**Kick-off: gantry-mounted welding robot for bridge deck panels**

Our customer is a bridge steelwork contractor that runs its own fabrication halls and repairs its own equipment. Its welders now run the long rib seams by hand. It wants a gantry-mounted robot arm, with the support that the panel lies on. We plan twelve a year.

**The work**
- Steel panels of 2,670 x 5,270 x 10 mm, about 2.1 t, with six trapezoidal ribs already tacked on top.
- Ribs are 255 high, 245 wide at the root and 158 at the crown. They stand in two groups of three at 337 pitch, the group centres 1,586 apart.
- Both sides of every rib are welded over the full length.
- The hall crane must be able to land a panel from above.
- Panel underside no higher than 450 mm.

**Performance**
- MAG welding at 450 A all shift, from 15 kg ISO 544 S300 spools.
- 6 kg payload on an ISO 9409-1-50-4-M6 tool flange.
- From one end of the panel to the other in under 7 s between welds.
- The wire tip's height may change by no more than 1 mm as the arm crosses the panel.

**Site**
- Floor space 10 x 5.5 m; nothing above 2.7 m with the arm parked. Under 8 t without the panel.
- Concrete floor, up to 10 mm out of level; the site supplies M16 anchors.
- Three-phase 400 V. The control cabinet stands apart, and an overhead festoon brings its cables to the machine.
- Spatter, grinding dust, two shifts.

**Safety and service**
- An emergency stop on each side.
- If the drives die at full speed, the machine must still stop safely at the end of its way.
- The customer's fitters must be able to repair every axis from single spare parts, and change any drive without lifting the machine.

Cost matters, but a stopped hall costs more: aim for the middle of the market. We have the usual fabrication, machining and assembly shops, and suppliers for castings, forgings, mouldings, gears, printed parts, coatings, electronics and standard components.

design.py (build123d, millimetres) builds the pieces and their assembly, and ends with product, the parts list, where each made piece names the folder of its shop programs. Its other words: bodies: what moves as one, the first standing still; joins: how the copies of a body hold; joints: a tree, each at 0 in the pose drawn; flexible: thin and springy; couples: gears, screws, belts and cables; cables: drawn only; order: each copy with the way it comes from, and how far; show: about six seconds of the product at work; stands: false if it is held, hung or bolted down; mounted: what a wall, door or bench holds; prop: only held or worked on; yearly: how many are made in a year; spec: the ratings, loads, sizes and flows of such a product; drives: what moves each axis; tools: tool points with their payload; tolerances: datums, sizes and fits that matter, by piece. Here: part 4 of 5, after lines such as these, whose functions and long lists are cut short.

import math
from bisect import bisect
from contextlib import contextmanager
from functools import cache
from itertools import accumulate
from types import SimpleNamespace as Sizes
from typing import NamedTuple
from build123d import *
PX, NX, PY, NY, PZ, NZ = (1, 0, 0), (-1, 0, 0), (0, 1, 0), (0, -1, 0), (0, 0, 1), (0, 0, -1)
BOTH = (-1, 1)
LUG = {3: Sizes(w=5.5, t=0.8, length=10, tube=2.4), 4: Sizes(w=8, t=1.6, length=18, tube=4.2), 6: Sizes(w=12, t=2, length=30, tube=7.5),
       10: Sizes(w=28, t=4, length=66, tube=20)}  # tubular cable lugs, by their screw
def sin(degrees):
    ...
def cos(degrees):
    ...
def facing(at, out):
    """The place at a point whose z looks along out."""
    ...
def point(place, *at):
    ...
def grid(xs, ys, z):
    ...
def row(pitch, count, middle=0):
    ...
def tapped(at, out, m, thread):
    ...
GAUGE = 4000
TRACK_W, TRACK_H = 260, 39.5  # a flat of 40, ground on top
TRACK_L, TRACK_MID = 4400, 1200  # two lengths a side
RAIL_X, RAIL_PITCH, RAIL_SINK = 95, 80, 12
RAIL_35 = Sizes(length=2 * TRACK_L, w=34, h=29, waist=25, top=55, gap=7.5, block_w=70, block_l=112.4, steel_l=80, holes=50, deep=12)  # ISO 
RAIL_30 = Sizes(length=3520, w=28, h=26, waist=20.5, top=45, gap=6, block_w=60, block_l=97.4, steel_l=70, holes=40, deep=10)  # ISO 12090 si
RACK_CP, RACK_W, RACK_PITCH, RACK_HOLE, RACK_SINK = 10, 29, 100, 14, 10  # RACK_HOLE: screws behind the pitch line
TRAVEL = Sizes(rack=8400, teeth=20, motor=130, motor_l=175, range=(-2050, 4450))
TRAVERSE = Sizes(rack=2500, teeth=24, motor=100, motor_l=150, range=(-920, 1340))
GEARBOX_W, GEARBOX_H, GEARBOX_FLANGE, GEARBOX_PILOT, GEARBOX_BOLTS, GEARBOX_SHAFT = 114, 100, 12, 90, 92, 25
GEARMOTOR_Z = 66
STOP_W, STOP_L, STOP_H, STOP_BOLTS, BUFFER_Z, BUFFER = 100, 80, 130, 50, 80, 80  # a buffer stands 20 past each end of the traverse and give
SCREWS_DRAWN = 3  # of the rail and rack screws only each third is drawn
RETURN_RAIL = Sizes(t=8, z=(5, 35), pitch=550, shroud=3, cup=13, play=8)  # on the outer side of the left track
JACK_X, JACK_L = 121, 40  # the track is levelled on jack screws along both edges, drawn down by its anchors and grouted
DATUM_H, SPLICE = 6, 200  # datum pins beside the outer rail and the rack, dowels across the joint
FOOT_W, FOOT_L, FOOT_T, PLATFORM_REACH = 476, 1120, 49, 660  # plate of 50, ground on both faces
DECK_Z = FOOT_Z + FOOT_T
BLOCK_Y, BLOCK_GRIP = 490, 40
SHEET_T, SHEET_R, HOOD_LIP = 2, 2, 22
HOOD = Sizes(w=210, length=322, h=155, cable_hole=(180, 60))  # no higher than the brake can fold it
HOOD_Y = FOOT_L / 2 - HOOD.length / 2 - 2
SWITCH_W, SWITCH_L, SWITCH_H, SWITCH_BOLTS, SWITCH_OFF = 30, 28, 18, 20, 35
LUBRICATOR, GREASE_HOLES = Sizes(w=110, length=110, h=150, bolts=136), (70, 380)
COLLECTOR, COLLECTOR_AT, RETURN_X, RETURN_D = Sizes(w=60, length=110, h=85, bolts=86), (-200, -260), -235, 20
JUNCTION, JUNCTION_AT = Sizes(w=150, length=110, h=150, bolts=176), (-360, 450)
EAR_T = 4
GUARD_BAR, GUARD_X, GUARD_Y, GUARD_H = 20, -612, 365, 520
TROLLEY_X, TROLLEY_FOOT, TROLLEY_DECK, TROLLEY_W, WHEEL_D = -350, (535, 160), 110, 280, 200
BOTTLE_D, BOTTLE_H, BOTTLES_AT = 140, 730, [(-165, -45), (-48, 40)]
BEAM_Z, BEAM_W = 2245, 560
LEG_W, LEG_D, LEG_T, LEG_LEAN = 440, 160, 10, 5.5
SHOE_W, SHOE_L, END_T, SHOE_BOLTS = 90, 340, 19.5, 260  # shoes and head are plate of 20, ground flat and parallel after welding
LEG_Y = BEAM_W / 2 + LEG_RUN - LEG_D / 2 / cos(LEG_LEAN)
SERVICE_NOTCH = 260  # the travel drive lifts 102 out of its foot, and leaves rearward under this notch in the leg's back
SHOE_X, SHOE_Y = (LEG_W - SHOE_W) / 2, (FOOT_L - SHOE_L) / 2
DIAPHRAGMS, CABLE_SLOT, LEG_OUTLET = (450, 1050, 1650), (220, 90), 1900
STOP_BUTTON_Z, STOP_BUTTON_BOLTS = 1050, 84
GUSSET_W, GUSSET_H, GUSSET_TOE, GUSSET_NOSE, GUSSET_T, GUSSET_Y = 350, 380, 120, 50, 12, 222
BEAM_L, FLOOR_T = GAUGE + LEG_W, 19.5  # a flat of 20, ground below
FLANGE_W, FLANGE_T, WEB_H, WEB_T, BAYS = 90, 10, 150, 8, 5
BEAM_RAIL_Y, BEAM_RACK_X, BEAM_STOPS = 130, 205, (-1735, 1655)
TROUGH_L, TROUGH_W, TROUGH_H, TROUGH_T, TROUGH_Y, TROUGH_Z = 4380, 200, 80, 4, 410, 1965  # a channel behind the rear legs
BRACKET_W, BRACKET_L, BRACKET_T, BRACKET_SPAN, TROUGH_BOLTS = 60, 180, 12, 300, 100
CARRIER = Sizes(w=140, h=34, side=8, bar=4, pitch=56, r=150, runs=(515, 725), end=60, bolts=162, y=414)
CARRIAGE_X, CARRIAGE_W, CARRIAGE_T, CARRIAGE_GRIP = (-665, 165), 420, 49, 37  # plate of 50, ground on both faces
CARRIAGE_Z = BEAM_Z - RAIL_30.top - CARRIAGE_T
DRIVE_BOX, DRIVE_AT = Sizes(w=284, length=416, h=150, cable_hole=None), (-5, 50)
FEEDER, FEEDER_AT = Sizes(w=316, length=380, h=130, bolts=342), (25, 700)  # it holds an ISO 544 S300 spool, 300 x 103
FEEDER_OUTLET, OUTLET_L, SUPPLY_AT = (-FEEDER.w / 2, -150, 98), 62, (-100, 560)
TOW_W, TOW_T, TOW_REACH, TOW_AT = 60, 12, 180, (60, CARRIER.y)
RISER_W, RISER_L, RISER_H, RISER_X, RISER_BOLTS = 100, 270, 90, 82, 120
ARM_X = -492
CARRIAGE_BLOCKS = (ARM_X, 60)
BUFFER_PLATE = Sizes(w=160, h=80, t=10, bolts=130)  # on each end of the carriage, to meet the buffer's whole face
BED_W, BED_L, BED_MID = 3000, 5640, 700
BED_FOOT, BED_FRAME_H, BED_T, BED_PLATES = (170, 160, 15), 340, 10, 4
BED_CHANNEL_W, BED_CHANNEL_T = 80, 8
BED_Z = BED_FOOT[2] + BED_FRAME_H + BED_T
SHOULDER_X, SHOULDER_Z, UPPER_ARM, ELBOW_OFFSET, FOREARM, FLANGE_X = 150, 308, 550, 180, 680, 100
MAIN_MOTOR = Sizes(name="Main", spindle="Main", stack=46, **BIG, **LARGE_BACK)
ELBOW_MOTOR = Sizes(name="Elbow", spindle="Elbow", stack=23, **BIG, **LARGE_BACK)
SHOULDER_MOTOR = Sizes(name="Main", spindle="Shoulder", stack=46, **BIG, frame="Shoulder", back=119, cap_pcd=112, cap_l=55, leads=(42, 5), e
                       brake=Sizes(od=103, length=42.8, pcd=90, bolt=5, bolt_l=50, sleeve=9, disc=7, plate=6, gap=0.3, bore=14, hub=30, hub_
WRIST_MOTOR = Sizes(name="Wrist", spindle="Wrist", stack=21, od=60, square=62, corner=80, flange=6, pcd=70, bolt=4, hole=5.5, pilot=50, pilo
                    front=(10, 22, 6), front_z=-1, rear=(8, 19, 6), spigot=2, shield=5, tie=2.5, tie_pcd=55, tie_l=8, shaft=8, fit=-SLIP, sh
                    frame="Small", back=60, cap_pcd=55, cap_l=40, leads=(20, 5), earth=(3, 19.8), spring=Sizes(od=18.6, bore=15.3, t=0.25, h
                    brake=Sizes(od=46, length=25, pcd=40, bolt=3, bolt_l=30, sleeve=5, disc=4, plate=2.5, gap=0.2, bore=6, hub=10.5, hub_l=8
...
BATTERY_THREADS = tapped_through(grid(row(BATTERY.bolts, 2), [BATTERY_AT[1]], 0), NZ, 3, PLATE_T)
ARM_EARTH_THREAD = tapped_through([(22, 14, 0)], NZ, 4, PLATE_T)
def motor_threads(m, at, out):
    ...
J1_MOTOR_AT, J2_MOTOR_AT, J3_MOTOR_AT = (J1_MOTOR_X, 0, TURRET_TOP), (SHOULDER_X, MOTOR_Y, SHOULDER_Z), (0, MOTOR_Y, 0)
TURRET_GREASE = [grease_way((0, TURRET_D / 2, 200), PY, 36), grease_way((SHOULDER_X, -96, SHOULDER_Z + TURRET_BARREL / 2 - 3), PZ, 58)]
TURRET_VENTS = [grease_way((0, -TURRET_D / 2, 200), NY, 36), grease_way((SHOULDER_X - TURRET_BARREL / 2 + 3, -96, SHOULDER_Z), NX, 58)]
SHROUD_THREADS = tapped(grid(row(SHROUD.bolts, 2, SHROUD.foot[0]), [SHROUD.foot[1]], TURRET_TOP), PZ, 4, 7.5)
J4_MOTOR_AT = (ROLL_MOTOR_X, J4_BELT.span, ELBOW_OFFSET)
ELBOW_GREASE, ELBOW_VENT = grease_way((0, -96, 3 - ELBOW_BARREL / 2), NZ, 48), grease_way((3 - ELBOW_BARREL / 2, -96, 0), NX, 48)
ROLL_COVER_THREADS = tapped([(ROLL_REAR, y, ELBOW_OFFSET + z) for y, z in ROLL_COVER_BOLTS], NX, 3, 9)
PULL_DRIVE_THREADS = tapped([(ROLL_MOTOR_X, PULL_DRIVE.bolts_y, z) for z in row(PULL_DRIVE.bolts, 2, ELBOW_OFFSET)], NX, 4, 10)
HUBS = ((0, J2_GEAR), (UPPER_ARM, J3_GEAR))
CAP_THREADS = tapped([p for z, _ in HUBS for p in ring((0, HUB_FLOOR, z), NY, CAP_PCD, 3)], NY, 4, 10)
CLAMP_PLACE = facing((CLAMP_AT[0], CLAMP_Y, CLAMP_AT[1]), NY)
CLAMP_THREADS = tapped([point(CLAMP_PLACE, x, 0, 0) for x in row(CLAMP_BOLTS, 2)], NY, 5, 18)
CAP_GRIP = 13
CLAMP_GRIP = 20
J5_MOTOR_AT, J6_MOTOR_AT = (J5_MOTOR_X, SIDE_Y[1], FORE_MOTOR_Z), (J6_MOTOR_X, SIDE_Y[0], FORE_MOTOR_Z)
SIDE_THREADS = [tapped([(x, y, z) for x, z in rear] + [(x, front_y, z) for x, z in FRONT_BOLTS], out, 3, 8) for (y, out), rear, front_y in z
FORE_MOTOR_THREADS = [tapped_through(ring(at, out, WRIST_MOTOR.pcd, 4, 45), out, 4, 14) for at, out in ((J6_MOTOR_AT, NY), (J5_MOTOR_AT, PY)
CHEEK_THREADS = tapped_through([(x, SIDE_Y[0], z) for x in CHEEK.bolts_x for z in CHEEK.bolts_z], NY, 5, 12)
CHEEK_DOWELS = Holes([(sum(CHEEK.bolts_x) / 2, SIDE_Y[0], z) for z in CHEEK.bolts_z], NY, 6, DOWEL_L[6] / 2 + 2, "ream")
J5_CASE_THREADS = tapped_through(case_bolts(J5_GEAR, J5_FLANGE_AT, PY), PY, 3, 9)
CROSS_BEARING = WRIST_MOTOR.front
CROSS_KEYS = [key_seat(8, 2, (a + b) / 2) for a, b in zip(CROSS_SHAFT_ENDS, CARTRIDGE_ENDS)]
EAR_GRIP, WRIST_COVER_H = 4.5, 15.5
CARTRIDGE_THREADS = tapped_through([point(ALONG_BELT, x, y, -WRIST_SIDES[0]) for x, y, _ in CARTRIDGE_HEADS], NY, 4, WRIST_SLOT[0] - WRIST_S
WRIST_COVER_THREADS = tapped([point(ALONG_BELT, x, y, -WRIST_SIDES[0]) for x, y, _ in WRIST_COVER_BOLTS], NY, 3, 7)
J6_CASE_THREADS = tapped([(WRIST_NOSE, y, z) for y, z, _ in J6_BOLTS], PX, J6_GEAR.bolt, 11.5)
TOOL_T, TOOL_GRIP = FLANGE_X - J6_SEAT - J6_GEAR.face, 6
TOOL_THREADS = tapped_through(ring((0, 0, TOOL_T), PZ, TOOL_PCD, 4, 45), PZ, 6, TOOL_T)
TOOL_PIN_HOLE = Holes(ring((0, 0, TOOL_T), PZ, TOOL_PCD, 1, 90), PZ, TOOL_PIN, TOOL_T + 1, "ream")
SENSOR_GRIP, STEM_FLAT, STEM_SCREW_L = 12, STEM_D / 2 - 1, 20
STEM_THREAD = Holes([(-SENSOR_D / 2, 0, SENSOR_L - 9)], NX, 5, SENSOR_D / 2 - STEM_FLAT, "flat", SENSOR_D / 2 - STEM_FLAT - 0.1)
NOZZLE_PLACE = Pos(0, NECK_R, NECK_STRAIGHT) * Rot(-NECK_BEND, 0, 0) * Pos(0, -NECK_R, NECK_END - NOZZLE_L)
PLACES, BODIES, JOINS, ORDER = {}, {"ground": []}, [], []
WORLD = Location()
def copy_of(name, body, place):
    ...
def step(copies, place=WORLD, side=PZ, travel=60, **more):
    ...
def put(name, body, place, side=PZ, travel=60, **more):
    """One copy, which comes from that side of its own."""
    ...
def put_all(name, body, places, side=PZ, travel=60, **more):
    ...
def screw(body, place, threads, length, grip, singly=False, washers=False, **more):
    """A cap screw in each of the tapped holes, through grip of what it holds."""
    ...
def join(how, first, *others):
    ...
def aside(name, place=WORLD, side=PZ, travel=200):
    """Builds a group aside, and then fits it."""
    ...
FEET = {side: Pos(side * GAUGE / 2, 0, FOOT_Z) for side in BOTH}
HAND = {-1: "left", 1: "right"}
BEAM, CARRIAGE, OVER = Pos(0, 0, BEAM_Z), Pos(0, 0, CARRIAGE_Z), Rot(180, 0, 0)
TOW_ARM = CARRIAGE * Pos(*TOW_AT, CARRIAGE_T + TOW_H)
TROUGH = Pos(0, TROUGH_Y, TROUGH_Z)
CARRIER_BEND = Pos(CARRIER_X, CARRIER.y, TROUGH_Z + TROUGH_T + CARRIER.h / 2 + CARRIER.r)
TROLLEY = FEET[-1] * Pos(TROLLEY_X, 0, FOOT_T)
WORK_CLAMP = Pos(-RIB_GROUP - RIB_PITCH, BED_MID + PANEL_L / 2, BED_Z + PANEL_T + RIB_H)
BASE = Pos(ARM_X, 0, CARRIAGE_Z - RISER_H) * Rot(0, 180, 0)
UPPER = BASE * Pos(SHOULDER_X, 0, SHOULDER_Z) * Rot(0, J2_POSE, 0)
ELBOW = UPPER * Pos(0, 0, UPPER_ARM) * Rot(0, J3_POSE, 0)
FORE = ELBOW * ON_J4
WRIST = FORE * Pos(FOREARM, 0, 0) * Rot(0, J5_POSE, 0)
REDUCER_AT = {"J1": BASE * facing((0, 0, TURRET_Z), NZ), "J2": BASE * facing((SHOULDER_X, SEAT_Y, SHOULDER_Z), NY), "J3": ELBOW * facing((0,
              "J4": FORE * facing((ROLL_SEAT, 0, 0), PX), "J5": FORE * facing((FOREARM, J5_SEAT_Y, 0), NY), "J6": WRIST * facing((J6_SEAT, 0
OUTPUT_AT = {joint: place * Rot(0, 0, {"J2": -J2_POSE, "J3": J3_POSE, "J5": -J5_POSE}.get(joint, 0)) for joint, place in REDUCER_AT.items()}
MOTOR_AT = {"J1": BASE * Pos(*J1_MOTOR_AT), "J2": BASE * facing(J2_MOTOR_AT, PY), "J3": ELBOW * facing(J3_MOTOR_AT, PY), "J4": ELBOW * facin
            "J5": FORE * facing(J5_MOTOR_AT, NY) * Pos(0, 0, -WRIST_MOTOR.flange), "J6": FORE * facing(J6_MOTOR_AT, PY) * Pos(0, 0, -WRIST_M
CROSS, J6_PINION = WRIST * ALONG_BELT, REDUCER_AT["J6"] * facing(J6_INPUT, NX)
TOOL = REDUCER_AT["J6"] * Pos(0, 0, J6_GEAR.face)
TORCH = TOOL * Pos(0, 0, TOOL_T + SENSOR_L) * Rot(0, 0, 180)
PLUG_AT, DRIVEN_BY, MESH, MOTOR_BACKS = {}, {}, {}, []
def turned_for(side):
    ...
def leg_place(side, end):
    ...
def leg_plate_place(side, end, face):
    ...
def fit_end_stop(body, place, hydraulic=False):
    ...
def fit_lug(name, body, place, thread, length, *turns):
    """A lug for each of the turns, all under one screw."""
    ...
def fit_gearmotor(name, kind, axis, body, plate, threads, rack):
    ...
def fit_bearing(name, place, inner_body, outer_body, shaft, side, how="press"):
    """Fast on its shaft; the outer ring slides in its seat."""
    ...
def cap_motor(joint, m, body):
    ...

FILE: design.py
def fit_motor(joint, m, body, wheel, plug_turn, side=PZ, wheel_z=0, capped=True):
    """Builds a servo motor, with the wheel on its shaft."""
    place, spins = MOTOR_AT[joint], f"{joint} rotor"
    shield_place = place * Pos(0, 0, m.end)
    back = shield_place * Pos(0, 0, m.shield)
    front, rear = ("6004", "6002") if m.seal else ("6900", "698")
    with aside(f"{joint} motor", place, side):
        housing = put(f"{m.name} motor housing", body, place)
        stator = put(f"{m.name} stator", body, place * Pos(0, 0, m.stack_z), travel=90)
        with aside(f"{joint} rotor set", place):
            shaft = put(f"{m.spindle} motor shaft", spins, place)
            rotor = put(f"{m.name} rotor", spins, place * Pos(0, 0, m.stack_z), NZ, 120)
            fit_bearing(front, place * Pos(0, 0, m.front_z), spins, body, shaft, NZ)
            fit_bearing(rear, place * Pos(0, 0, rear_bearing_z(m)), spins, body, shaft, PZ)
            join("glue", shaft, rotor)
        join("glue", stator, housing)
        put(f"Wave washer {m.rear[1]}", body, place * Pos(0, 0, rear_bearing_z(m) + m.rear[2]))
        put(f"{m.frame} end shield", body, shield_place)
        screw(body, place, tie_threads(m), m.tie_l, tie_grip(m))
        if m.seal:
            join("press", put("Motor seal", body, place * Pos(0, 0, m.seal[2] - m.pilot_l) * OVER), housing)
            put("Motor O ring", body, place * Pos(0, 0, O_RING_Z), NZ)
        for seat in keyseats(m):
            put(f"Key {m.key[0]}x{m.key[1]}", spins, place * seat, travel=8)
        on_shaft = put(wheel, spins, place * Pos(0, 0, wheel_z), NZ)
        join("press" if m.fit > 0 else "glue", on_shaft, shaft)  # the shaft's bare tail stands on the press's anvil, so no bearing takes the force
        earth = earth_thread(m)
        x, y, _ = earth.at[0]
        fit_lug(f"Earth lug M{earth.d}", body, shield_place, earth, 2 * earth.d, math.degrees(math.atan2(lead_way(m) - y, EARTH_LANE - x)))
        MOTOR_BACKS.append((m, body, back, PLACES[f"Earth lug M{earth.d}"][-1]))
        hub, _ = step([copy_of(f"{m.frame} brake {part}", spins, back) for part in ("hub", "disc")], place)
        join("glue", hub, shaft)  # the key takes the torque, retaining compound holds the hub on its shoulder
        step([copy_of(f"{m.frame} brake {part}", body, back) for part in ("plate", "coil")], place)
        screw(body, shield_place, brake_threads(m), m.brake.bolt_l, m.brake.length)
        encoder = back * Pos(0, 0, m.brake.length)
        step([copy_of("Encoder case", body, encoder), copy_of("Encoder hub", spins, encoder)], place)
        screw(spins, place, tail_thread(m), 8, ENCODER.hub_z[1] - ENCODER.seat)
        screw(body, back, tether_threads(m), 5, ENCODER.foot)
        PLUG_AT[joint] = back * Pos(0, 0, m.cap) * Rot(0, 0, plug_turn)
        if capped:
            cap_motor(joint, m, body)
    DRIVEN_BY[joint] = [stator, rotor]
    return on_shaft


def fit_reducer(joint, name, g, case_body, output_body, side=PZ, third=None, third_at=None):
    place = REDUCER_AT[joint]
    copies = [copy_of(f"{name} case", case_body, place), copy_of(f"{name} output", output_body, OUTPUT_AT[joint])]
    return step(copies + ([copy_of(third, f"{joint} input", third_at or place)] if third else []), place, side, 120)


def fit_dowel(joint, g, body, link):
    """Pressed into the bare link on an anvil, lands along the bolt circle, so that the reducer's bearing takes no force."""
    join("press", put(f"Diamond dowel {g.dowel}", body, OUTPUT_AT[joint] * Pos(g.out_pcd / 2, 0, g.face), NZ), link)


def fit_cycloid(joint, g, case_body, output_body, **more):
    """A cycloidal reducer, with the seals that close its grease room."""
    place = REDUCER_AT[joint]
    with aside(f"{joint} gear", place, travel=120):
        parts = fit_reducer(joint, f"{joint} reducer", g, case_body, output_body, **more)
        put(f"{joint} O ring", case_body, place * Pos(0, 0, CASE_RING_Z), NZ)
        if g is J1_GEAR:
            put("Face O ring", output_body, place * Pos(0, 0, g.face - GROOVE_DEPTH / 2))
        else:
            join("press", put("Sealing cap", output_body, place * Pos(0, 0, g.face) * OVER, NZ), parts[1])
    return parts


def build_floor():
    for side in BOTH:
        line = Pos(side * GAUGE / 2, TRACK_MID, 0) * turned_for(side)
        lengths = [line * Pos(0, y, 0) for y in row(TRACK_L, 2)]
        for place in lengths:
            track = put("Track", "ground", place, PY)
            pins = [place * Pos(*at) * Pos(0, 0, DATUM_H - DOWEL_L[8]) for at in DATUM_HOLES.at]
            join("press", track, *put_all("Dowel 8", "ground", pins))
            if place is lengths[0]:
                join("press", track, *put_all("Dowel 8", "ground", [place * facing(at, PY) * Pos(0, 0, -DOWEL_L[8] / 2) for at in SPLICE_HOLES[1].at]))
            put_all("Jack screw", "ground", [place * Pos(x, y, JACK_L) for x, y, _ in JACK_THREADS.at])
        put_all("Travel rail", "ground", [line * Pos(x, 0, TRACK_H) for x in row(2 * RAIL_X, 2)])
        put("Travel rack", "ground", line * Pos(RACK_X, 0, TRACK_H))
        screw("ground", line, tapped(grid(row(2 * RAIL_X, 2), rail_holes(RAIL_35)[::SCREWS_DRAWN], TRACK_H), PZ, 8, 16), 30, RAIL_35.h - RAIL_SINK)
        screw("ground", line, tapped(grid([RACK_X + RACK_HOLE], rack_holes(TRAVEL)[::SCREWS_DRAWN], TRACK_H), PZ, 8, 16), 30, RACK_W - RACK_SINK)
        if side < 0:
            step([copy_of(name, "ground", line) for name in ("Return rail", "Return rail shroud")], line, PX)
            screw("ground", line, return_threads(2 * TRACK_L), 12, RETURN_RAIL.shroud)
        for end in BOTH:
            fit_end_stop("ground", line * turned_for(end) * Pos(0, TRACK_L - STOP_L / 2, TRACK_H), hydraulic=True)
    with aside("bed", travel=400):  # MAG fillet welds
        frame = Pos(0, BED_MID, BED_FOOT[2])
        first = put("Bed side", "ground", frame * Pos((BED_T - BED_W) / 2, 0, 0) * Rot(0, 0, 90))
        stations = row(BED_L / BED_PLATES / 2, 2 * BED_PLATES + 1)
        places = [Pos(0, stations[0], 0), *(Pos(0, y - BED_CHANNEL_W / 2, 0) for y in stations[1:-1]), Pos(0, stations[-1], 0) * Rot(0, 0, 180)]
        channels = put_all("Bed channel", "ground", [frame * place * Pos(0, 0, BED_FRAME_H / 2) * Rot(-90, 0, 0) for place in places], NY, 400)
        join("weld", first, *channels)
        join("weld", put("Bed side", "ground", frame * Pos((BED_W - BED_T) / 2, 0, 0) * Rot(0, 0, 90), NY), *channels)
        for y, channel in zip(stations[::2], channels[::2]):
            join("weld", channel, *put_all("Bed foot", "ground", [Pos(side * BED_W / 2, BED_MID + y, 0) * turned_for(side) for side in BOTH], NZ))
        for k, y in enumerate(stations[1::2]):
            join("weld", put("Bed top", "ground", frame * Pos(0, y, BED_FRAME_H)), *channels[2 * k:2 * k + 3])
    fit_lug("Work lug", "ground", PLACES["Bed side"][0], WORK_THREAD, 20, 0, -90)
    put_all("Jack screw", "ground", [foot * Pos(x, y, JACK_L) for foot in PLACES["Bed foot"] for x, y, _ in BED_JACK_THREADS.at])


def build_column(side):  # MAG fillet welds
    x, walls = side * GAUGE / 2, {}
    with aside(f"{HAND[side]} column", travel=300):
        head = put("Column head", "portal", Pos(x, 0, BEAM_Z - END_T) * turned_for(side))
        for end in BOTH:
            with aside(f"{HAND[side]} {'front' if end < 0 else 'rear'} leg", side=NZ):
                back = put("Leg back", "portal", leg_plate_place(side, end, 1))
                ribs = put_all("Diaphragm", "portal", [leg_place(side, end) * Pos(0, 0, z) for z in DIAPHRAGMS], NY, 200)
                for wall in BOTH:
                    place = Location(Plane(origin=(x + wall * (LEG_W - LEG_T) / 2 + end * LEG_T / 2, end * LEG_Y, DECK_Z + END_T), x_dir=(0, -end, 0), z_dir=(-end, 0, 0)))
                    walls[end, wall] = put("Leg side", "portal", place, (0, 0, -end * wall))
                sides = [walls[end, wall] for wall in BOTH]
                join("weld", back, *ribs, *sides)
                join("weld", put("Leg face", "portal", leg_plate_place(side, end, -1)), *sides)
                for wall in BOTH:
                    join("weld", put("Shoe", "portal", Pos(x + wall * SHOE_X, end * SHOE_Y, DECK_Z), NZ), walls[end, wall])
            join("weld", head, *sides)
            if end > 0:
                join("weld", back, *put_all("Trough bracket", "portal", [Pos(along, BRACKET_Y, TROUGH_Z - BRACKET_T) for along in row(BRACKET_SPAN, 2, x)], PY))
            place = Pos(x - side * LEG_W / 2, end * GUSSET_Y, BEAM_Z - END_T) * turned_for(-side) * Rot(90, 0, 0) * Pos(0, 0, -GUSSET_T / 2)
            join("weld", put("Gusset", "portal", place, NY, 400), head, walls[end, -side])
        if side < 0:
            top = Pos(x + GUARD_X, 0, DECK_Z + GUARD_H - GUARD_BAR)
            with aside("guard", side=NX):
                rail = put("Guard rail", "portal", top * Rot(0, 0, 90))
                returns = put_all("Guard return", "portal", [top * Pos((GUARD_RETURN + GUARD_BAR) / 2, end * GUARD_Y, 0) for end in BOTH], PX)
                join("weld", rail, *returns, *put_all("Guard post", "portal", [Pos(x + GUARD_X, end * GUARD_Y, DECK_Z) for end in BOTH], NZ))
            for end, piece in zip(BOTH, returns):
                join("weld", piece, walls[end, side])
    for at in FOOT_SHOE_THREADS.at:
        put("Shoe bolt", "portal", FEET[side] * Pos(*at) * Pos(0, 0, END_T), path=[[0, 0, 45], [math.copysign(75, at[0]), 0, 0]])
    station = leg_plate_place(side, 1, 1) * Pos(0, STOP_BUTTON_Z, 0) * OVER
    step([copy_of("Emergency stop", "portal", station), copy_of("Emergency stop button", "portal", station)], station)
    screw("portal", leg_plate_place(side, 1, 1), STOP_BUTTON_THREADS, 12, EAR_T)


def build_portal():
    for k, side in enumerate(BOTH):
        foot = FEET[side]
        for y in (BLOCK_Y, -BLOCK_Y):
            put_all("Travel block", "portal", [foot * Pos(x, y, -RAIL_35.top) for x in row(2 * RAIL_X, 2)], NY, TRACK_L)
        with aside(f"{HAND[side]} foot"):
            put("Foot plate" if side > 0 else "Platform", "portal", foot)
            put_all("Limit switch", "portal", [foot * Pos(-side * SWITCH_OFF, y, 0) * OVER for y in row(2 * SWITCH_Y, 2)])
            screw("portal", foot, foot_switch_threads(side), 25, SWITCH_H)
            if side < 0:
                place = foot * Pos(*COLLECTOR_AT) * Rot(0, 0, 90) * OVER
                step([copy_of(name, "portal", place) for name in ("Collector", "Collector shoe")], place)
                screw("portal", foot, COLLECTOR_THREADS, 16, EAR_T)
        screw("portal", foot * Pos(0, 0, -FOOT_T), tapped(FOOT_BLOCK_BOLTS, PZ, 8, 12), 50, BLOCK_GRIP)
        fit_gearmotor(f"{HAND[side]} travel", "Travel", TRAVEL, "portal", foot, FOOT_GEARBOX_THREADS, f"Travel rack-{k + 1}")
        put("Lubricator", "portal", foot * Pos(0, BLOCK_Y, FOOT_T))
        screw("portal", foot, LUBRICATOR_THREADS, 16, EAR_T)
        if side < 0:
            put("Junction box", "portal", foot * Pos(*JUNCTION_AT, FOOT_T))
            screw("portal", foot, JUNCTION_THREADS, 16, EAR_T)
            fit_lug("Portal earth lug", "portal", foot, EARTH_THREAD, 16)
        put_all("Foot hood", "portal", [foot * Pos(0, end * HOOD_Y, FOOT_T) * turned_for(-end) for end in BOTH], travel=200)
        screw("portal", foot, FOOT_HOOD_THREADS, 12, SHEET_T)
        put("Hood edge guard", "portal", foot * Pos(0, HOOD_Y, FOOT_T + HOOD.h - SHEET_T))
        build_column(side)
        put("Leg edge guard", "portal", leg_plate_place(side, 1, 1) * Pos(0, LEG_OUTLET, 0), NZ)
    screw("portal", FEET[-1], tapped(grid([GUARD_X], row(2 * GUARD_Y, 2), FOOT_T), NZ, 8, 20), 65, FOOT_T)
    with aside("beam"):  # MAG fillet welds
        floor = put("Beam floor", "portal", BEAM)
        lines, bays = row(BEAM_W - FLANGE_W, 2), row((BEAM_L - FLANGE_W) / BAYS, BAYS + 1)
        below = [floor] * (len(lines) + len(bays))
        for kind, z in (("flange", 0), ("web", FLANGE_T), ("flange", FLANGE_T + WEB_H)):
            long = put_all(f"Beam {kind}", "portal", [BEAM * Pos(0, y, FLOOR_T + z) for y in lines], travel=200)
            cross = put_all(f"Cross {kind}", "portal", [BEAM * Pos(x, 0, FLOOR_T + z) * Rot(0, 0, 90) for x in bays], travel=200)
            for piece in long:
                join("weld", piece, *cross)
            for piece, under in zip(long + cross, below):
                join("weld", piece, under)
            below = long + cross
        fit_traverse_guides()
    for at in BEAM_HEAD_THREADS.at:
        put("Head bolt", "portal", BEAM * Pos(*at) * OVER * Pos(0, 0, END_T), travel=45)
    put("Cable trough", "portal", TROUGH, PY, TROUGH_W)
    screw("portal", TROUGH, TROUGH_THREADS, 16, BRACKET_T)
    put_all("Carrier end", "portal", [Pos(CARRIER_END_X, CARRIER.y, TROUGH_Z + TROUGH_T) * turned_for(side) for side in BOTH], travel=TROUGH_H)
    screw("portal", TROUGH, CARRIER_END_THREADS, 12, CARRIER.bar)
    with aside("welding set", side=NX, travel=0):
        wheels = [copy_of("Trolley wheel", "portal", TROLLEY * facing((0, s * (TROLLEY_W / 2 + 8), WHEEL_D / 2), (0, s, 0))) for s in BOTH]
        step([copy_of(name, "portal", TROLLEY) for name in ("Trolley", "Cooler", "Welder", "Welder front")] + wheels)
    ORDER[-1] = {"put": ["@welding set"], "path": [[0, 0, 250], [1200, 0, 0]]}
    screw("portal", FEET[-1], TROLLEY_THREADS, 25, 8, path=[[0, 0, 27], [200, 0, 0]])
    join("rests", "Trolley-1", *put_all("Gas cylinder", "portal", [TROLLEY * Pos(*at, TROLLEY_DECK) for at in BOTTLES_AT], travel=800))


def fit_traverse_guides():
    hanging = Location(Plane(origin=(0, 0, 0), x_dir=NY, z_dir=NZ))
    put_all("Traverse rail", "portal", [BEAM * Pos(0, y, 0) * hanging for y in row(2 * BEAM_RAIL_Y, 2)])
    screw("portal", BEAM, tapped(grid(rail_holes(RAIL_30)[::SCREWS_DRAWN], row(2 * BEAM_RAIL_Y, 2), 0), NZ, 8, 13), 25, RAIL_30.h - RAIL_SINK)
    put("Traverse rack", "portal", BEAM * Pos(BEAM_RACK_X, BEAM_RACK_Y, 0) * hanging)
    screw("portal", BEAM, tapped(BEAM_FLOOR_CUTS[1].at[::SCREWS_DRAWN], NZ, 8, 13), 30, RACK_W - RACK_SINK)
    for x in CARRIAGE_BLOCKS:
        put_all("Traverse block", "carriage", [BEAM * Pos(x, y, 0) * hanging for y in row(2 * BEAM_RAIL_Y, 2)], NY, RAIL_30.length)
    for end, x in zip(BOTH, BEAM_STOPS):
        fit_end_stop("portal", BEAM * Pos(x, 0, 0) * turned_for(-end) * hanging)


def build_carriage():
    with aside("carriage"):
        put("Carriage plate", "carriage", CARRIAGE)
        for side in BOTH:
            place = CARRIAGE * Pos(ARM_X + side * RISER_X, 0, -RISER_H) * turned_for(side)
            put("Riser", "carriage", place, NZ)
            screw("carriage", place, RISER_TOP_THREADS, 70, CARRIAGE_T)
        put_all("Limit switch", "carriage", [CARRIAGE * Pos(x, -SWITCH_OFF, CARRIAGE_T) * Rot(0, 0, 90) for x in CARRIAGE_SWITCHES])
        screw("carriage", CARRIAGE, CARRIAGE_SWITCH_THREADS, 25, SWITCH_H)
        for end, x, threads in zip(BOTH, CARRIAGE_X, BUFFER_PLATE_THREADS):
            put("Buffer plate", "carriage", CARRIAGE * Pos(x, 0, CARRIAGE_T) * turned_for(end) * facing((0, 0, 0), PX))
            screw("carriage", CARRIAGE, threads, 25, BUFFER_PLATE.t)
    ORDER[-1] = {"put": ["@carriage"], "path": [[0, 0, -10], [0, 800, 0]]}  # in from behind, over the trough
    screw("carriage", CARRIAGE * Pos(0, 0, CARRIAGE_T), tapped(CARRIAGE_BLOCK_BOLTS, NZ, 8, 10), 45, CARRIAGE_GRIP, travel=160)
    for k, place in enumerate(PLACES["Riser"]):
        join("press", put("Dowel 8", "carriage", place * Pos(*RISER_CUTS[-1].at[0]) * Pos(0, 0, -DOWEL_L[8] / 2), NZ), f"Riser-{k + 1}")
    fit_gearmotor("traverse", "Traverse", TRAVERSE, "carriage", CARRIAGE, CARRIAGE_GEARBOX_THREADS, "Traverse rack-1")
    put("Drive box", "carriage", CARRIAGE * Pos(DRIVE_AT[0], 0, 0) * Rot(0, 180, 0), travel=200)
    screw("carriage", CARRIAGE, CARRIAGE_BOX_THREADS, 12, SHEET_T)
    tow = CARRIAGE * Pos(*TOW_AT, CARRIAGE_T)
    with aside("tow bracket"):
        join("weld", put("Tow post", "carriage", tow), put("Tow arm", "carriage", TOW_ARM * Rot(0, 0, 90)))
    screw("carriage", tow, TOW_THREADS, 60, CARRIAGE_T)
    put("Cable carrier", "carriage", CARRIER_BEND, travel=300)
    screw("carriage", PLACES["Tow arm"][0], CARRIER_THREADS, 12, CARRIER.bar)
    feeder = CARRIAGE * Pos(*FEEDER_AT, CARRIAGE_T)
    put("Wire feeder", "carriage", feeder)
    put("Feeder outlet", "carriage", feeder * facing(FEEDER_OUTLET, NX))
    screw("carriage", CARRIAGE, FEEDER_THREADS, 16, EAR_T)


def fit_grease_ports(body, place, *holes):
    for name, hole in zip(("Grease nipple", "Grease vent"), holes):
        put(name, body, place * facing(hole.at[0], hole.out), travel=15)


def build_shoulder():
    put("Base", "carriage", BASE)
    fit_dowel("J1", J1_GEAR, "carriage", "Base-1")
    join("press", put("Cable tube", "carriage", BASE, NZ, 240), "Base-1")
    with aside("turret", BASE):
        turret = put("Turret", "turret", BASE)
        join("press", put("Tube seal", "turret", BASE * Pos(0, 0, GEAR_ROOM[1] + TUBE_SEAL[2]) * OVER), turret)
        case, _, centre = fit_cycloid("J1", J1_GEAR, "turret", "carriage", third="J1 centre gear")
        screw("turret", BASE, case_threads(J1_GEAR, (0, 0, TURRET_Z), NZ), 35, J1_GEAR.flange)
    screw("carriage", REDUCER_AT["J1"], output_threads(J1_GEAR), 35, J1_FACE - BASE_DECK)
    MESH["J1 input"], MESH["J1 rotor"] = [centre, case], [fit_motor("J1", MAIN_MOTOR, "turret", "J1 pinion", 10), centre]
    screw("turret", BASE, motor_threads(MAIN_MOTOR, J1_MOTOR_AT, PZ), 20, MAIN_MOTOR.flange)
    _, output = fit_cycloid("J2", J2_GEAR, "turret", "upper arm")
    screw("turret", REDUCER_AT["J2"], case_threads(J2_GEAR, (0, 0, 0), PZ), 30, J2_GEAR.flange)
    MESH["J2 rotor"] = [fit_motor("J2", SHOULDER_MOTOR, "turret", "J2 input gear", 180, capped=False), output]
    screw("turret", MOTOR_AT["J2"], motor_threads(MAIN_MOTOR, (0, 0, 0), PZ), 20, MAIN_MOTOR.flange, travel=150)
    cap_motor("J2", SHOULDER_MOTOR, "turret")
    for holes in zip(TURRET_GREASE, TURRET_VENTS):
        fit_grease_ports("turret", BASE, *holes)
    with aside("upper arm", UPPER, NY):
        arm = put("Upper arm", "upper arm", UPPER)
        join("press", arm, *put_all("Core plug", "upper arm", [UPPER * facing((x, CORE_PLUG_Y, z), PY) for x, z in CORE_PLUGS_AT]))
        fit_dowel("J2", J2_GEAR, "upper arm", arm)
        fit_dowel("J3", J3_GEAR, "upper arm", arm)
    screw("upper arm", PLACES["J2 reducer output"][0], output_threads(J2_GEAR), 50, HUB_Y - HUB_FLOOR, washers=True)


def build_elbow():
    with aside("elbow", ELBOW, PY):
        put("Elbow", "elbow", ELBOW)
        _, output = fit_cycloid("J3", J3_GEAR, "elbow", "upper arm")
        screw("elbow", REDUCER_AT["J3"], case_threads(J3_GEAR, (0, 0, 0), PZ), 30, J3_GEAR.flange)
        MESH["J3 rotor"] = [fit_motor("J3", ELBOW_MOTOR, "elbow", "J3 input gear", -20), output]
        screw("elbow", MOTOR_AT["J3"], motor_threads(ELBOW_MOTOR, (0, 0, 0), PZ), 20, ELBOW_MOTOR.flange)
        fit_grease_ports("elbow", ELBOW, ELBOW_GREASE, ELBOW_VENT)
        with aside("J4 gear", FORE, PX):
            _, output, generator = fit_reducer("J4", "J4 reducer", J4_GEAR, "elbow", "forearm", third="J4 wave generator")
            wheel = put("J4 pulley", "J4 input", REDUCER_AT["J4"] * Pos(0, 0, J4_GEAR.in_z - J4_BELT.seat), NZ)
            screw("J4 input", REDUCER_AT["J4"], input_threads(J4_GEAR), 8, PULLEY_WEB)
        screw("elbow", REDUCER_AT["J4"], case_threads(J4_GEAR, (0, 0, 0), PZ), 16, J4_GEAR.flange)
        MESH["J4 input"], MESH["J4 rotor"] = [generator, output], [fit_motor("J4", WRIST_MOTOR, "elbow", "Motor pulley", 135, wheel_z=MOTOR_PULLEY_Z), wheel]
        fit_belt("J4", "elbow", FORE * facing((J4_BELT_X, 0, 0), PX))
        screw("elbow", ELBOW, motor_threads(WRIST_MOTOR, J4_MOTOR_AT, NX), 14, WRIST_MOTOR.flange, washers=True)
        put("Pull drive", "elbow", FORE, NX, 80)
        screw("elbow", ELBOW, PULL_DRIVE_THREADS, 14, PULL_DRIVE.foot_t)
    screw("upper arm", PLACES["J3 reducer output"][0], output_threads(J3_GEAR), 50, HUB_Y - HUB_FLOOR, washers=True)


def fit_belt(name, body, place):
    put(f"{name} belt", body, place, in_place="wound")  # laid over its pulleys while one of them is loose

def build_wrist():
    g = J5_GEAR
    with aside("forearm", FORE, PX):
        forearm = put("Forearm", "forearm", FORE)
        join("press", put("J4 liner", "forearm", FORE * facing((ROOT_X + J4_LINER.seat, 0, 0), NX)), forearm)
        fit_dowel("J4", J4_GEAR, "forearm", forearm)
    screw("forearm", REDUCER_AT["J4"], output_threads(J4_GEAR), 20, ROOT_WALL)
    with aside("wrist", WRIST, NY, 120):  # in through the fork's open side
        fit_dowel("J5", g, "wrist", put("Wrist", "wrist", WRIST))
    with aside("J5 gear", FORE, PY):
        _, output, generator = fit_reducer("J5", "J5 reducer", g, "forearm", "wrist", third="J5 wave generator")
        j5_pulley = put("J5 pulley", "J5 input", REDUCER_AT["J5"] * Pos(0, 0, g.in_z - J5_BELT.seat), NZ)
        screw("J5 input", REDUCER_AT["J5"], input_threads(g), 8, PULLEY_WEB)
    MESH["J5 input"] = [generator, output]
    screw("forearm", FORE, J5_CASE_THREADS, 12, g.flange)
    screw("wrist", PLACES["J5 reducer output"][0], output_threads(g), 10, EAR_GRIP)
    join("press", put("Access cap", "wrist", WRIST * facing((0, WRIST_SLOT[0] - 1, 0), NY)), "Wrist-1")
    with aside("J6 gear", WRIST, PX):
        _, output, pinion = fit_reducer("J6", "J6 reducer", J6_GEAR, "wrist", "flange", third="J6 input shaft", third_at=J6_PINION)
        driven = put("Wrist pulley", "J6 input", J6_PINION * Pos(0, 0, J6_GEAR.in_y - WRIST_BELT_Y))
        join("glue", driven, pinion)
        put("J6 shim", "wrist", REDUCER_AT["J6"] * Pos(0, 0, -J6_SHIM), NZ)
    screw("wrist", WRIST, J6_CASE_THREADS, 35, J6_GEAR.flange + J6_SHIM)
    MESH["J6 input"] = [pinion, output]
    with aside("cartridge", CROSS):
        cartridge = put("Cartridge", "wrist", CROSS)
        shaft = put("Cross shaft", "cross shaft", CROSS)
        fit_bearing("6900", CROSS * Pos(0, 0, CARTRIDGE_ENDS[0]), "cross shaft", "wrist", shaft, NZ)
        fit_bearing("6900", CROSS * Pos(0, 0, CARTRIDGE_ENDS[1] - CROSS_BEARING[2]), "cross shaft", "wrist", shaft, PZ)
        put_all("Key 2x8", "cross shaft", [CROSS * seat for seat in CROSS_KEYS], travel=8)
        driving = put("Wrist pulley", "cross shaft", CROSS * Pos(0, 0, -WRIST_BELT_Y), NZ)
        j6_pulley = put("J6 pulley", "cross shaft", CROSS * Pos(0, 0, BELT_PLANE - SIDE_Y[0]) * OVER, NZ)
        join("glue", shaft, driving, j6_pulley)
    fit_belt("Wrist", "wrist", CROSS * Pos(0, 0, -WRIST_BELT_Y))
    screw("wrist", WRIST, CARTRIDGE_THREADS, 20, CARTRIDGE_GRIP)
    fit_bearing("6808", CROSS * Pos(0, 0, SUPPORT_Y), "wrist", "forearm", cartridge, PZ, "glue")
    MESH["cross shaft"] = [driving, driven]
    put("Wrist cover", "wrist", CROSS * Pos(0, 0, -WRIST_SIDES[0]))
    screw("wrist", WRIST, WRIST_COVER_THREADS, 12, COVER_GRIP)
    join("press", forearm, *put_all("Dowel 6", "forearm", [FORE * facing(at, NY) * Pos(0, 0, -DOWEL_L[6] / 2) for at in CHEEK_DOWELS.at]))
    put("Cheek plate", "forearm", FORE * facing((0, SIDE_Y[0], 0), NY))
    screw("forearm", FORE, CHEEK_THREADS, 16, CHEEK.grip)
    for joint, wheel, threads, (x, y, z) in zip(("J6", "J5"), (j6_pulley, j5_pulley), FORE_MOTOR_THREADS, (J6_MOTOR_AT, J5_MOTOR_AT)):
        MESH[f"{joint} rotor"] = [fit_motor(joint, WRIST_MOTOR, "forearm", "Motor pulley", 180 if joint == "J6" else 230, NZ, MOTOR_PULLEY_Z), wheel]
        fit_belt(joint, "forearm", FORE * Location(Plane(origin=(FOREARM, y + threads.out[1] * BELT_PLANE, 0), x_dir=(x - FOREARM, 0, z), z_dir=threads.out)))
        screw("forearm", FORE, threads, 14, WRIST_MOTOR.flange, washers=True)
    with aside("tool flange", TOOL):
        join("press", put("Tool flange", "flange", TOOL), put("Dowel 6", "flange", TOOL * Pos(*TOOL_PIN_HOLE.at[0]) * Pos(0, 0, -DOWEL_L[TOOL_PIN] / 2)))
        fit_dowel("J6", J6_GEAR, "flange", "Tool flange-1")
    screw("flange", REDUCER_AT["J6"], output_threads(J6_GEAR), 12, TOOL_GRIP)


def close_arm():
    put("Shroud", "turret", BASE)
    screw("turret", BASE, SHROUD_THREADS, 12, COVER_GRIP)
    put_all("Hub cap", "upper arm", [UPPER * facing((0, HUB_RIM, z), NY) for z, _ in HUBS])
    screw("upper arm", UPPER, CAP_THREADS, 20, CAP_GRIP)
    put("Hose clamp", "upper arm", UPPER * CLAMP_PLACE)
    screw("upper arm", UPPER, CLAMP_THREADS, 30, CLAMP_GRIP)
    put("Elbow cover", "elbow", FORE, NX, 40)
    screw("elbow", ELBOW, ROLL_COVER_THREADS, 12, COVER_GRIP)
    for name, threads in zip(("J6 cover", "J5 cover"), SIDE_THREADS):
        put(name, "forearm", FORE, threads.out)
        screw("forearm", FORE, threads, 12, COVER_GRIP)
    plate = BASE * PLATE_PLACE
    with aside("connector plate", plate):
        put("Connector plate", "carriage", plate)
        put("Base gland", "carriage", plate * Pos(*SOCKETS_AT[0], PLATE_T))
        put_all("Base socket", "carriage", [plate * Pos(*at, PLATE_T) for at in SOCKETS_AT[1:]])
        fit_lug("Earth lug M4", "carriage", plate, ARM_EARTH_THREAD, 6, 90)
        put_all("Spacer", "carriage", [plate * facing(at, NZ) for at in BASE_BOARD_THREADS.at])
        put("Base board", "carriage", plate * Pos(*BASE_BOARD_AT, -SPACER_L) * OVER)
        screw("carriage", plate, BASE_BOARD_THREADS, 14, SPACER_L + BOARD_T)
        put("Encoder battery", "carriage", plate * Pos(*BATTERY_AT) * OVER)
        screw("carriage", plate, BATTERY_THREADS, 8, EAR_T)
    screw("carriage", BASE, PLATE_THREADS, 12, PLATE_T)
    put("Base gasket", "carriage", BASE * facing((0, 0, LID_SINK), NZ))
    lid = BASE * facing((0, 0, LID_SINK - GASKET_T + GASKET_SQUEEZE), NZ)
    put("Base lid", "carriage", lid)
    screw("carriage", BASE, LID_THREADS, 10, GASKET_T - GASKET_SQUEEZE + SHEET_T)
    put("Grommet", "carriage", lid * Pos(*GROMMET_AT))


build_floor()
build_portal()
build_carriage()
with aside("arm", side=NZ, travel=40):
    build_shoulder()
    build_elbow()
    build_wrist()
    close_arm()
for riser_place in PLACES["Riser"]:
    screw("carriage", riser_place, RISER_ARM_THREADS, 50, BASE_FOOT_T, singly=True)
put("Shock sensor", "flange", TOOL * Pos(0, 0, TOOL_T))
screw("flange", TOOL, TOOL_THREADS, 20, SENSOR_GRIP)
step([copy_of("Torch neck", "flange", TORCH), copy_of("Gas nozzle", "flange", TORCH * NOZZLE_PLACE)], TORCH, travel=16)
put("Torch set screw", "flange", TOOL * facing((-STEM_FLAT - STEM_SCREW_L, 0, TOOL_T + STEM_THREAD.at[0][2]), NX), travel=30)
join("rests", put("Deck panel", "ground", Pos(0, BED_MID, BED_Z), NY, BED_L), *(f"Bed top-{k + 1}" for k in range(BED_PLATES)))
join("clamp", put("Work clamp", "ground", WORK_CLAMP, PY), "Deck panel-1")

# ---- Cables and hoses
CABLES = []
BEND, WIRE_BEND = 3.2, 130  # least bend radius, in diameters; the radius at which the welding wire stays elastic


def cable(d, finish, *runs):
    """A cable round its corners; each run is a body, a place and corners in that place. A corner's fourth number is its radius."""
    corners = [(body, Vector(point(place, *at[:3]))) for body, place, *ats in runs for at in ats]
    radii = [max([BEND * d, *at[3:]]) for _, _, *ats in runs for at in ats]
    ways = [(b - a).normalized() for (_, a), (_, b) in zip(corners, corners[1:])]
    through = [(*corners[0], ways[0])]
    for (body, corner), radius, into, onward in zip(corners[1:], radii[1:], ways, ways[1:]):
        half = into.get_angle(onward) / 2
        reach = max(radius * sin(half) / cos(half), 0.8 * d)
        through += [(body, corner - into * reach, into), (body, corner + onward * reach, onward)]
    through.append((*corners[-1], ways[-1]))
    CABLES.append({"d": d, "finish": finish, "through": [[body, [round(v, 2) for v in at], [round(v, 4) for v in to]] for body, at, to in through]})


BLACK, SLEEVED, EARTH = "black rubber", "#1b2470 plastic", "green plastic"
# Side by side in leg and trough, from the carrier's middle
LANE = Sizes(stops=-97, control=-90, right=-80, switches=-59, traverse=-49, shoulder=-33, harness=-14)
HOSE_PACK = [(RETURN_D, 7, BLACK), (10, 24, "blue rubber"), (10, 36, "red rubber"), (8, 47, BLACK), (6, 56, BLACK)]  # diameter and lane: 120 mm2, coolant out and back, gas, feeder's lead
LANE_Y, LOOP_X, FLOOR_RUN_Z = CARRIER.y, (-800, CARRIER_X + CARRIER.r), 46
LANE_Z, LOOP_Z = row(2 * CARRIER.r, 2, CARRIER_BEND.position.Z)
PLATFORM = FEET[-1] * Pos(0, 0, FOOT_T)


def from_junction(lane, z):
    x, face = JUNCTION_AT[0] - lane, JUNCTION_AT[1] - JUNCTION.length / 2
    return "portal", PLATFORM, (x, face, z), (x, 255 - lane, z, 34), (-225 - lane / 3, 255 - lane, z), (-125 - lane / 3, 170 - lane, z)


def in_leg(lane):
    return -lane - 17


def through_leg(side, lane):
    """From a foot's hood up inside the rear leg, out at its top and down into the trough."""
    across = -side * in_leg(lane)
    x, y = side * GAUGE / 2 + across, LANE_Y + lane
    low, high = (point(leg_place(side, 1), across, 8, z) for z in (FLOOR_RUN_Z - END_T, LEG_OUTLET + 10))
    return [low, high, (x, y, high[2], 42), (side * (GAUGE / 2 - 200), y, high[2]), (side * (GAUGE / 2 - 400), y, LANE_Z)]


def to_trough(lane):
    x = in_leg(lane)
    return from_junction(x - 25, FLOOR_RUN_Z), ("portal", PLATFORM, (x, 195 - x, FLOOR_RUN_Z)), ("portal", WORLD, *through_leg(-1, lane))


def through_carrier(lane, x):
    y = LANE_Y + lane
    return ("portal", WORLD, (LOOP_X[0], y, LANE_Z)), ("carriage", WORLD, (LOOP_X[1], y, LANE_Z, CARRIER.r - 0.5), (LOOP_X[1], y, LOOP_Z, CARRIER.r - 0.5), (x, y, LOOP_Z))


def to_carriage(lane, x, z):
    """Through the carrier, over the tow arm and down beside the shelf."""
    return *to_trough(lane), *through_carrier(lane, x), ("carriage", CARRIAGE, (x, LANE_Y + lane, z))


def from_switch(side, end, z):
    x, y = -side * SWITCH_LEAD[0], end * SWITCH_LEAD[1]
    return [(-side * SWITCH_OFF, end * (SWITCH_Y - SWITCH_L / 2), -14), (x, y, -14), (x, y, FOOT_T + z)]


def wire_portal():
    plug_y, plug_z = GEARBOX_W / 2 + 8 + TRAVEL.motor_l - BLOCK_Y, GEARMOTOR_Z - 20
    right_deck, terminals = FEET[1] * Pos(0, 0, FOOT_T), BLOCK_Y - LUBRICATOR.length / 2
    cable(12, BLACK, from_junction(50, 26), ("portal", PLATFORM, (0, 40, 26), (0, -150, plug_z), (0, plug_y, plug_z)))
    cable(12, BLACK, *to_trough(LANE.right), ("portal", WORLD, *through_leg(1, LANE.right)[::-1]), ("portal", right_deck, (0, -150, plug_z), (0, plug_y, plug_z)))
    cable(8, BLACK, *to_trough(LANE.control), ("portal", WORLD, *through_leg(1, LANE.control)[::-1]), ("portal", right_deck, (-50, terminals, FLOOR_RUN_Z)))
    for end, z in zip(BOTH, (22, 15)):  # limit switches
        lane = 30 + 4 * end
        cable(4, BLACK, from_junction(lane, 26), ("portal", PLATFORM, (SWITCH_LEAD[0], 170 - lane, z)), ("portal", FEET[-1], *from_switch(-1, end, z)[::-1]))
        cable(4, BLACK, ("portal", FEET[1], *from_switch(1, end, z)), ("portal", right_deck, (4 - SWITCH_LEAD[0], terminals, z)))
    box_top, y = JUNCTION.h, LANE_Y + LANE.stops
    stations = [[point(leg_plate_place(side, 1, 1), 0, STOP_BUTTON_Z + up, -12) for up in (34, 90)] + [(side * (TROUGH_L / 2 + 20), y, z) for z in (TROUGH_Z - 60, LANE_Z - 10)] for side in BOTH]
    cable(5, BLACK, ("portal", WORLD, *stations[0], *stations[1][::-1]))  # emergency stops, in series
    cable(5, BLACK, ("portal", leg_plate_place(-1, 1, 1), (0, STOP_BUTTON_Z - 34, -12), (0, SERVICE_NOTCH + 40, -12), (-310, SERVICE_NOTCH + 40, -12)), ("portal", PLATFORM, (-310, 470, box_top)))
    side = TROLLEY_W / 2
    cable(14, BLACK, ("portal", PLATFORM, (-400, 430, box_top), (-400, 430, 400), (TROLLEY_X + 80, 230, 400), (TROLLEY_X + 80, side, 400)))  # mains
    cable(RETURN_D, BLACK, ("portal", PLATFORM, (RETURN_X, COLLECTOR_AT[1], -FOOT_T), (RETURN_X, COLLECTOR_AT[1], 365), (RETURN_X, -side, 365)))  # welding return, 120 mm2
    rail_x, rail_y, rail_z = -(GAUGE + RETURN_BACK + RETURN_FACE) / 2, TRACK_MID + TRACK_L, sum(RETURN_RAIL.z) / 2
    cable(RETURN_D, BLACK, ("ground", PLACES["Work lug"][0], lug_mouth(10), lug_mouth(10, 100)),
          ("ground", WORLD, (-BED_W / 2, rail_y + 100, RETURN_D / 2), (rail_x, rail_y + 100, rail_z), (rail_x, rail_y, rail_z)))  # work lead, 120 mm2
    cable(RETURN_D, BLACK, ("ground", PLACES["Work lug"][1], lug_mouth(10), lug_mouth(10, 540)), ("ground", WORK_CLAMP, (0, 125, 4), (0, 26, 4)))  # and on to the clamp
    cable(7, EARTH, ("portal", PLACES["Portal earth lug"][0], lug_mouth(6)), ("portal", PLATFORM, (JUNCTION_AT[0] - JUNCTION.w / 2, EARTH_THREAD.at[0][1], 10)))
    cable(4, BLACK, from_junction(18, 26), ("portal", PLATFORM, (18, 152, 26), (18, terminals, 26)))  # left lubricator
    (hole_x, hole_y), top = GREASE_HOLES, FOOT_T + 8
    for foot in FEET.values():  # a grease line to each block
        for s, end, _ in grid(BOTH, BOTH, 0):
            x = s * (hole_x + 2 * end)
            cable(3, "white plastic", ("portal", foot, (x - 35 * s, terminals, top), (x, hole_y, top), (x, hole_y, -12), (x, end * (BLOCK_Y - RAIL_35.block_l / 2), -12)))
    for d, lane, finish in HOSE_PACK:
        x, inlet = in_leg(lane), 1.5 * lane - 90
        cable(d, finish, ("portal", PLATFORM, (x, side, 380), (x, 210, 380), (x, 210, FLOOR_RUN_Z)), ("portal", WORLD, *through_leg(-1, lane)),
              *through_carrier(lane, inlet), ("carriage", WORLD, (inlet, FEEDER_AT[1] - FEEDER.length / 2, LOOP_Z)))
    valve = TROLLEY_DECK + BOTTLE_H + 35
    for (x, y), lane in zip(BOTTLES_AT, (122, 105)):  # gas hoses
        cable(8, BLACK, ("portal", TROLLEY, (x, y + 35, valve), (x, lane, valve), (100, lane, valve), (100, lane, WELDER_TOP)))


SOCKET_MOUTH = ARM_X - BOX_X + PLATE_T + 30, -RISER_H - BOX_H / 2  # x and z on the carriage


def wire_carriage():
    mouth, z = SOCKET_MOUTH
    _, middle, far = (y for y, _ in SOCKETS_AT)
    for d, lane, x, socket in ((SHOULDER_CABLE_D, LANE.shoulder, mouth + 53, far), (HARNESS_D, LANE.harness, mouth + 71, middle)):
        cable(d, BLACK, *to_carriage(lane, x, -55), ("carriage", CARRIAGE, (x, 270, -55), (x, 160, z), (x, socket, z), (mouth, socket, z)))
    cap = DRIVE_AT[1] - GEARBOX_W / 2 - TRAVERSE.motor_l + 12
    cable(12, BLACK, *to_carriage(LANE.traverse, -220, -22),
          ("carriage", CARRIAGE, (-110, 250, -22), (-110, 120, -GEARMOTOR_Z), (-110, cap, -GEARMOTOR_Z), (DRIVE_AT[0] - 0.4 * TRAVERSE.motor, cap, -GEARMOTOR_Z)))
    ends, top = (CARRIAGE_SWITCHES[0] + SWITCH_L / 2, CARRIAGE_SWITCHES[1] - SWITCH_L / 2), CARRIAGE_T + 14
    cable(4, BLACK, *to_carriage(LANE.switches, -240, -6),
          ("carriage", CARRIAGE, (-125, 225, -6), (CARRIAGE_LEAD, -SWITCH_OFF, -20), (CARRIAGE_LEAD, -SWITCH_OFF, top), (ends[0], -SWITCH_OFF, top)))
    cable(4, BLACK, ("carriage", CARRIAGE, *((x, -SWITCH_OFF - 8, CARRIAGE_T + 4) for x in ends)))


def into_plug(joint, body, straight):
    return body, PLUG_AT[joint], (PLUG_L + straight, 0, PLUG_Z), (PLUG_L, 0, PLUG_Z)


def wire_arm():
    inside, z = BOX_X + 4, BOX_H / 2
    near, middle, far = (y for y, _ in SOCKETS_AT)
    hose_y = CLAMP_Y - HOSE_LIFT

    def up_the_tube(y, low, tube, high):
        return ("carriage", BASE, (inside, y, z), (inside + 22, y, z), (-105, y, low), (*tube, low), (*tube, TURRET_Z)), ("turret", BASE, (*tube, high))

    def along_upper_arm(k, start, *loop):
        """The loop stands out from the shoulder, with the length to wrap its hub at the far end of J2."""
        (x, z), lane = ROLL_INLETS[k], CLAMP_AT[0] + HOSE_X[k]
        return (("turret", BASE, *loop), ("upper arm", UPPER, (lane, hose_y, start), (lane, hose_y, UPPER_ARM - 130, WIRE_BEND)),
                ("elbow", ELBOW, (75 + HOSE_X[k] / 2, hose_y, 35 - HOSE_X[k], WIRE_BEND)), ("elbow", FORE, (x, -170, z, 90)))

    cable(7, BLACK, *up_the_tube(far - 4, 56, (-14, 12), point(BASE.inverse() * PLUG_AT["J1"], 0, 0, PLUG_Z)[2]), into_plug("J1", "turret", 8))
    cable(7, BLACK, *up_the_tube(far + 4, 56, (-3, 19), SHOULDER_Z), into_plug("J2", "turret", 65))
    (x, z_in), (supply_x, supply_z) = ROLL_INLETS
    cable(HARNESS_D, SLEEVED, *up_the_tube(middle, 24, (11, -4), 330), *along_upper_arm(0, 105, (40, -225, 185), (125, -340, 210)), ("elbow", FORE, (x, -44, z_in)))
    turn, level = SOCKET_MOUTH[0] + 91, SOCKET_MOUTH[1]
    cable(SUPPLY_D, SLEEVED, ("carriage", CARRIAGE, (*SUPPLY_AT, CARRIAGE_T), (*SUPPLY_AT, -85), (turn, 270, -85), (turn, 140, level), (turn, near, level)),
          ("carriage", BASE, (inside + 26, near, z), (-105, near, 24), (-8, -11, 24), (-8, -11, TURRET_Z)), ("turret", BASE, (-8, -11, 360)),
          *along_upper_arm(1, 115, (20, -230, 170), (110, -380, 240)), ("elbow", FORE, (supply_x, PULL_DRIVE.y[0], supply_z)))  # liquid-cooled current cable, coolant, gas and control in one sleeve
    cable(5, BLACK, ("elbow", FORE, (x - 6, -44, z_in - 2), (x - 6, -25, z_in - 2)), into_plug("J4", "elbow", 12))
    cable(6, BLACK, ("elbow", FORE, (x, -44, z_in - 5), (x, -15, z_in - 5), (252, -5, z_in - 5)), ("elbow", ELBOW, (252, 0, 112), (190, 0, 78), (85, 0, 31)), into_plug("J3", "elbow", 42))
    for joint, y, way_on in (("J5", -14, [(400, -30, -20), (J6_MOTOR_X + 10, -30, -20)]), ("J6", 14, [])):
        cable(5, BLACK, ("elbow", FORE, (x - y / 4, -44, z_in + 4), (x - y / 4, y, z_in + 4), (PULL_DRIVE.x[1], y, z_in + 4), (ROLL_MOTOR_X - 10, y, 0)),
              ("forearm", FORE, (ROOT_X + 24, y, 0), *way_on), into_plug(joint, "forearm", 16))


def lead_wire():
    """The wire's roller conduit goes down the axis of J1 and hangs in a free loop to the pull drive; from there the torch cable lies on the axes of J4 and J6."""
    def gently(*corners):
        return [(*at, WIRE_BEND) for at in corners]
    x, y, z = point(PLACES["Feeder outlet"][0], 0, 0, OUTLET_L)
    over, tunnel = point(BASE, *CONDUIT_AT, 0)[:2], CARRIAGE_Z - CONDUIT_D
    cable(CONDUIT_D, SLEEVED, ("carriage", WORLD, *gently((x, y, z), (x - 50, y, z), (over[0], 430, tunnel), (*over, tunnel))),
          ("turret", BASE, *gently((*CONDUIT_AT, TURRET_Z), (*CONDUIT_AT, CONDUIT_LOOP.start), *grid(CONDUIT_LOOP.x, [CONDUIT_LOOP.y], CONDUIT_LOOP.z))),
          ("elbow", FORE, *gently((40, 130, -190), (-40, 0, 0), (PULL_DRIVE.x[0], 0, 0))))
    # It bows freely in the open fork: R 130 up to 75 degrees of J5, and three diameters at 135
    cable(TORCH_CABLE_D, SLEEVED, ("elbow", FORE, (PULL_DRIVE.x[1], 0, 0)),
          ("forearm", FORE, *gently((ROOT_X + 4, 0, 0), (J6_MOTOR_X - 10, 0, -23), (J5_MOTOR_X + 30, 0, -23), (FOREARM - 60, 0, 0))),
          ("wrist", WRIST, *gently((0, 0, 0))), ("flange", TORCH, (0, 0, -STEM_L)))


def wire_base_board():
    """Supply and release lines come from the outer socket; the leads of each brake, and the battery's, join their motor's cable behind its socket."""
    plate = BASE * PLATE_PLACE
    board, battery = plate * Pos(*BASE_BOARD_AT, -SPACER_L) * OVER, plate * Pos(*BATTERY_AT) * OVER
    _, middle, far = (y for y, _ in SOCKETS_AT)
    leads = [(far, HEADERS.supply), (far, HEADERS.release), *zip((far, middle), HEADERS.backup), *((far if k < 2 else middle, at) for k, at in enumerate(HEADERS.brakes))]
    for k, (socket, (x, y)) in enumerate(leads):
        high, pin = 20 + 2.2 * k, (socket + 2 * (k % 8) - 7, BOX_H / 2 + 6)
        cable(2, BLACK, ("carriage", board, (x + 1, y, BOARD_T + 4), (x + 1, y, high)), ("carriage", BASE, (BOX_X + SPACER_L + high, *pin), (BOX_X + 4, *pin)))
    lug = PLACES["Earth lug M4"][-1]
    cable(3, EARTH, ("carriage", lug, lug_mouth(4), lug_mouth(4, 11), (lug_mouth(4, 11)[0], 0, 24)), ("carriage", plate, (0, -5, -24), (0, -5, -4)))
    x, y = HEADERS.battery
    for pin, colour in ((x, "red plastic"), (x + 2.5, BLACK)):
        cable(1.5, colour, ("carriage", board, (pin, y, BOARD_T + 4), (pin, y, 18), (pin + 14, y, 18)), ("carriage", battery, (pin + 14, 0, SPACER_L + 18), (pin + 14, 0, BATTERY.h)))


def wire_motor(m, body, back, lug):
    """Flat leads from stator, earth screw, brake and encoder, up the way in the cap and behind the encoder to the plug."""
    d, hole, way, behind = (1.2 if m.seal else 0.8), -min(m.leads[0], m.stator / 2 - 2), lead_way(m), m.floor - LEAD_ROOM / 2
    winding, coil, encoder = m.winding - m.tail - m.shield, m.brake.length, m.brake.length + sum(ENCODER.z) / 2
    for x, size, start in ((0, d, [(hole, winding), (hole, m.brake.disc / 2), (way, m.brake.disc / 2)]), (-1.5, 0.5, [(2 - m.brake.od / 2, coil), (way, coil + 2)]),
                           (-3, 0.8, [(-ENCODER.od / 2, encoder), (way, encoder)])):
        cable(size, BLACK, (body, back, *((x, y, z) for y, z in [*start, (way, behind), (0.7 - PLUG_STEM / 2, behind)])))
    cable(d, EARTH, (body, lug, lug_mouth(m.earth[0])), (body, back, *((EARTH_LANE, y, z) for y, z in [(way, LUG[m.earth[0]].tube / 2), (way, behind), (0.7 - PLUG_STEM / 2, behind)])))


wire_portal()
wire_carriage()
wire_arm()
lead_wire()
wire_base_board()
for motor_back in MOTOR_BACKS:
    wire_motor(*motor_back)


def copies(name, part):
    return [place * part for place in PLACES[name]]

if __name__ == "__main__":
    assembly = Compound(children=[
        *copies("Track", make_track()),  # Track
        *copies("Jack screw", make_set_screw(10, JACK_L)),  # Jack screw
        *copies("Travel rail", make_rail(RAIL_35)),  # Travel rail
        *copies("Travel rack", make_rack(TRAVEL)),  # Travel rack
        *copies("Return rail", make_return_rail()),  # Return rail
        *copies("Return rail shroud", make_return_shroud()),  # Return rail shroud
        *copies("End stop", make_end_stop()),  # End stop
        *copies("Shock absorber", make_absorber()),  # Shock absorber
        *copies("Shock absorber rod", make_absorber_rod()),  # Shock absorber rod
        *copies("Buffer", make_buffer()),  # Buffer
        *copies("Bed side", make_bed_side()),  # Bed side
        *copies("Bed channel", make_bed_channel()),  # Bed channel
        *copies("Bed foot", make_bed_foot()),  # Bed foot
        *copies("Bed top", make_bed_top()),  # Bed top
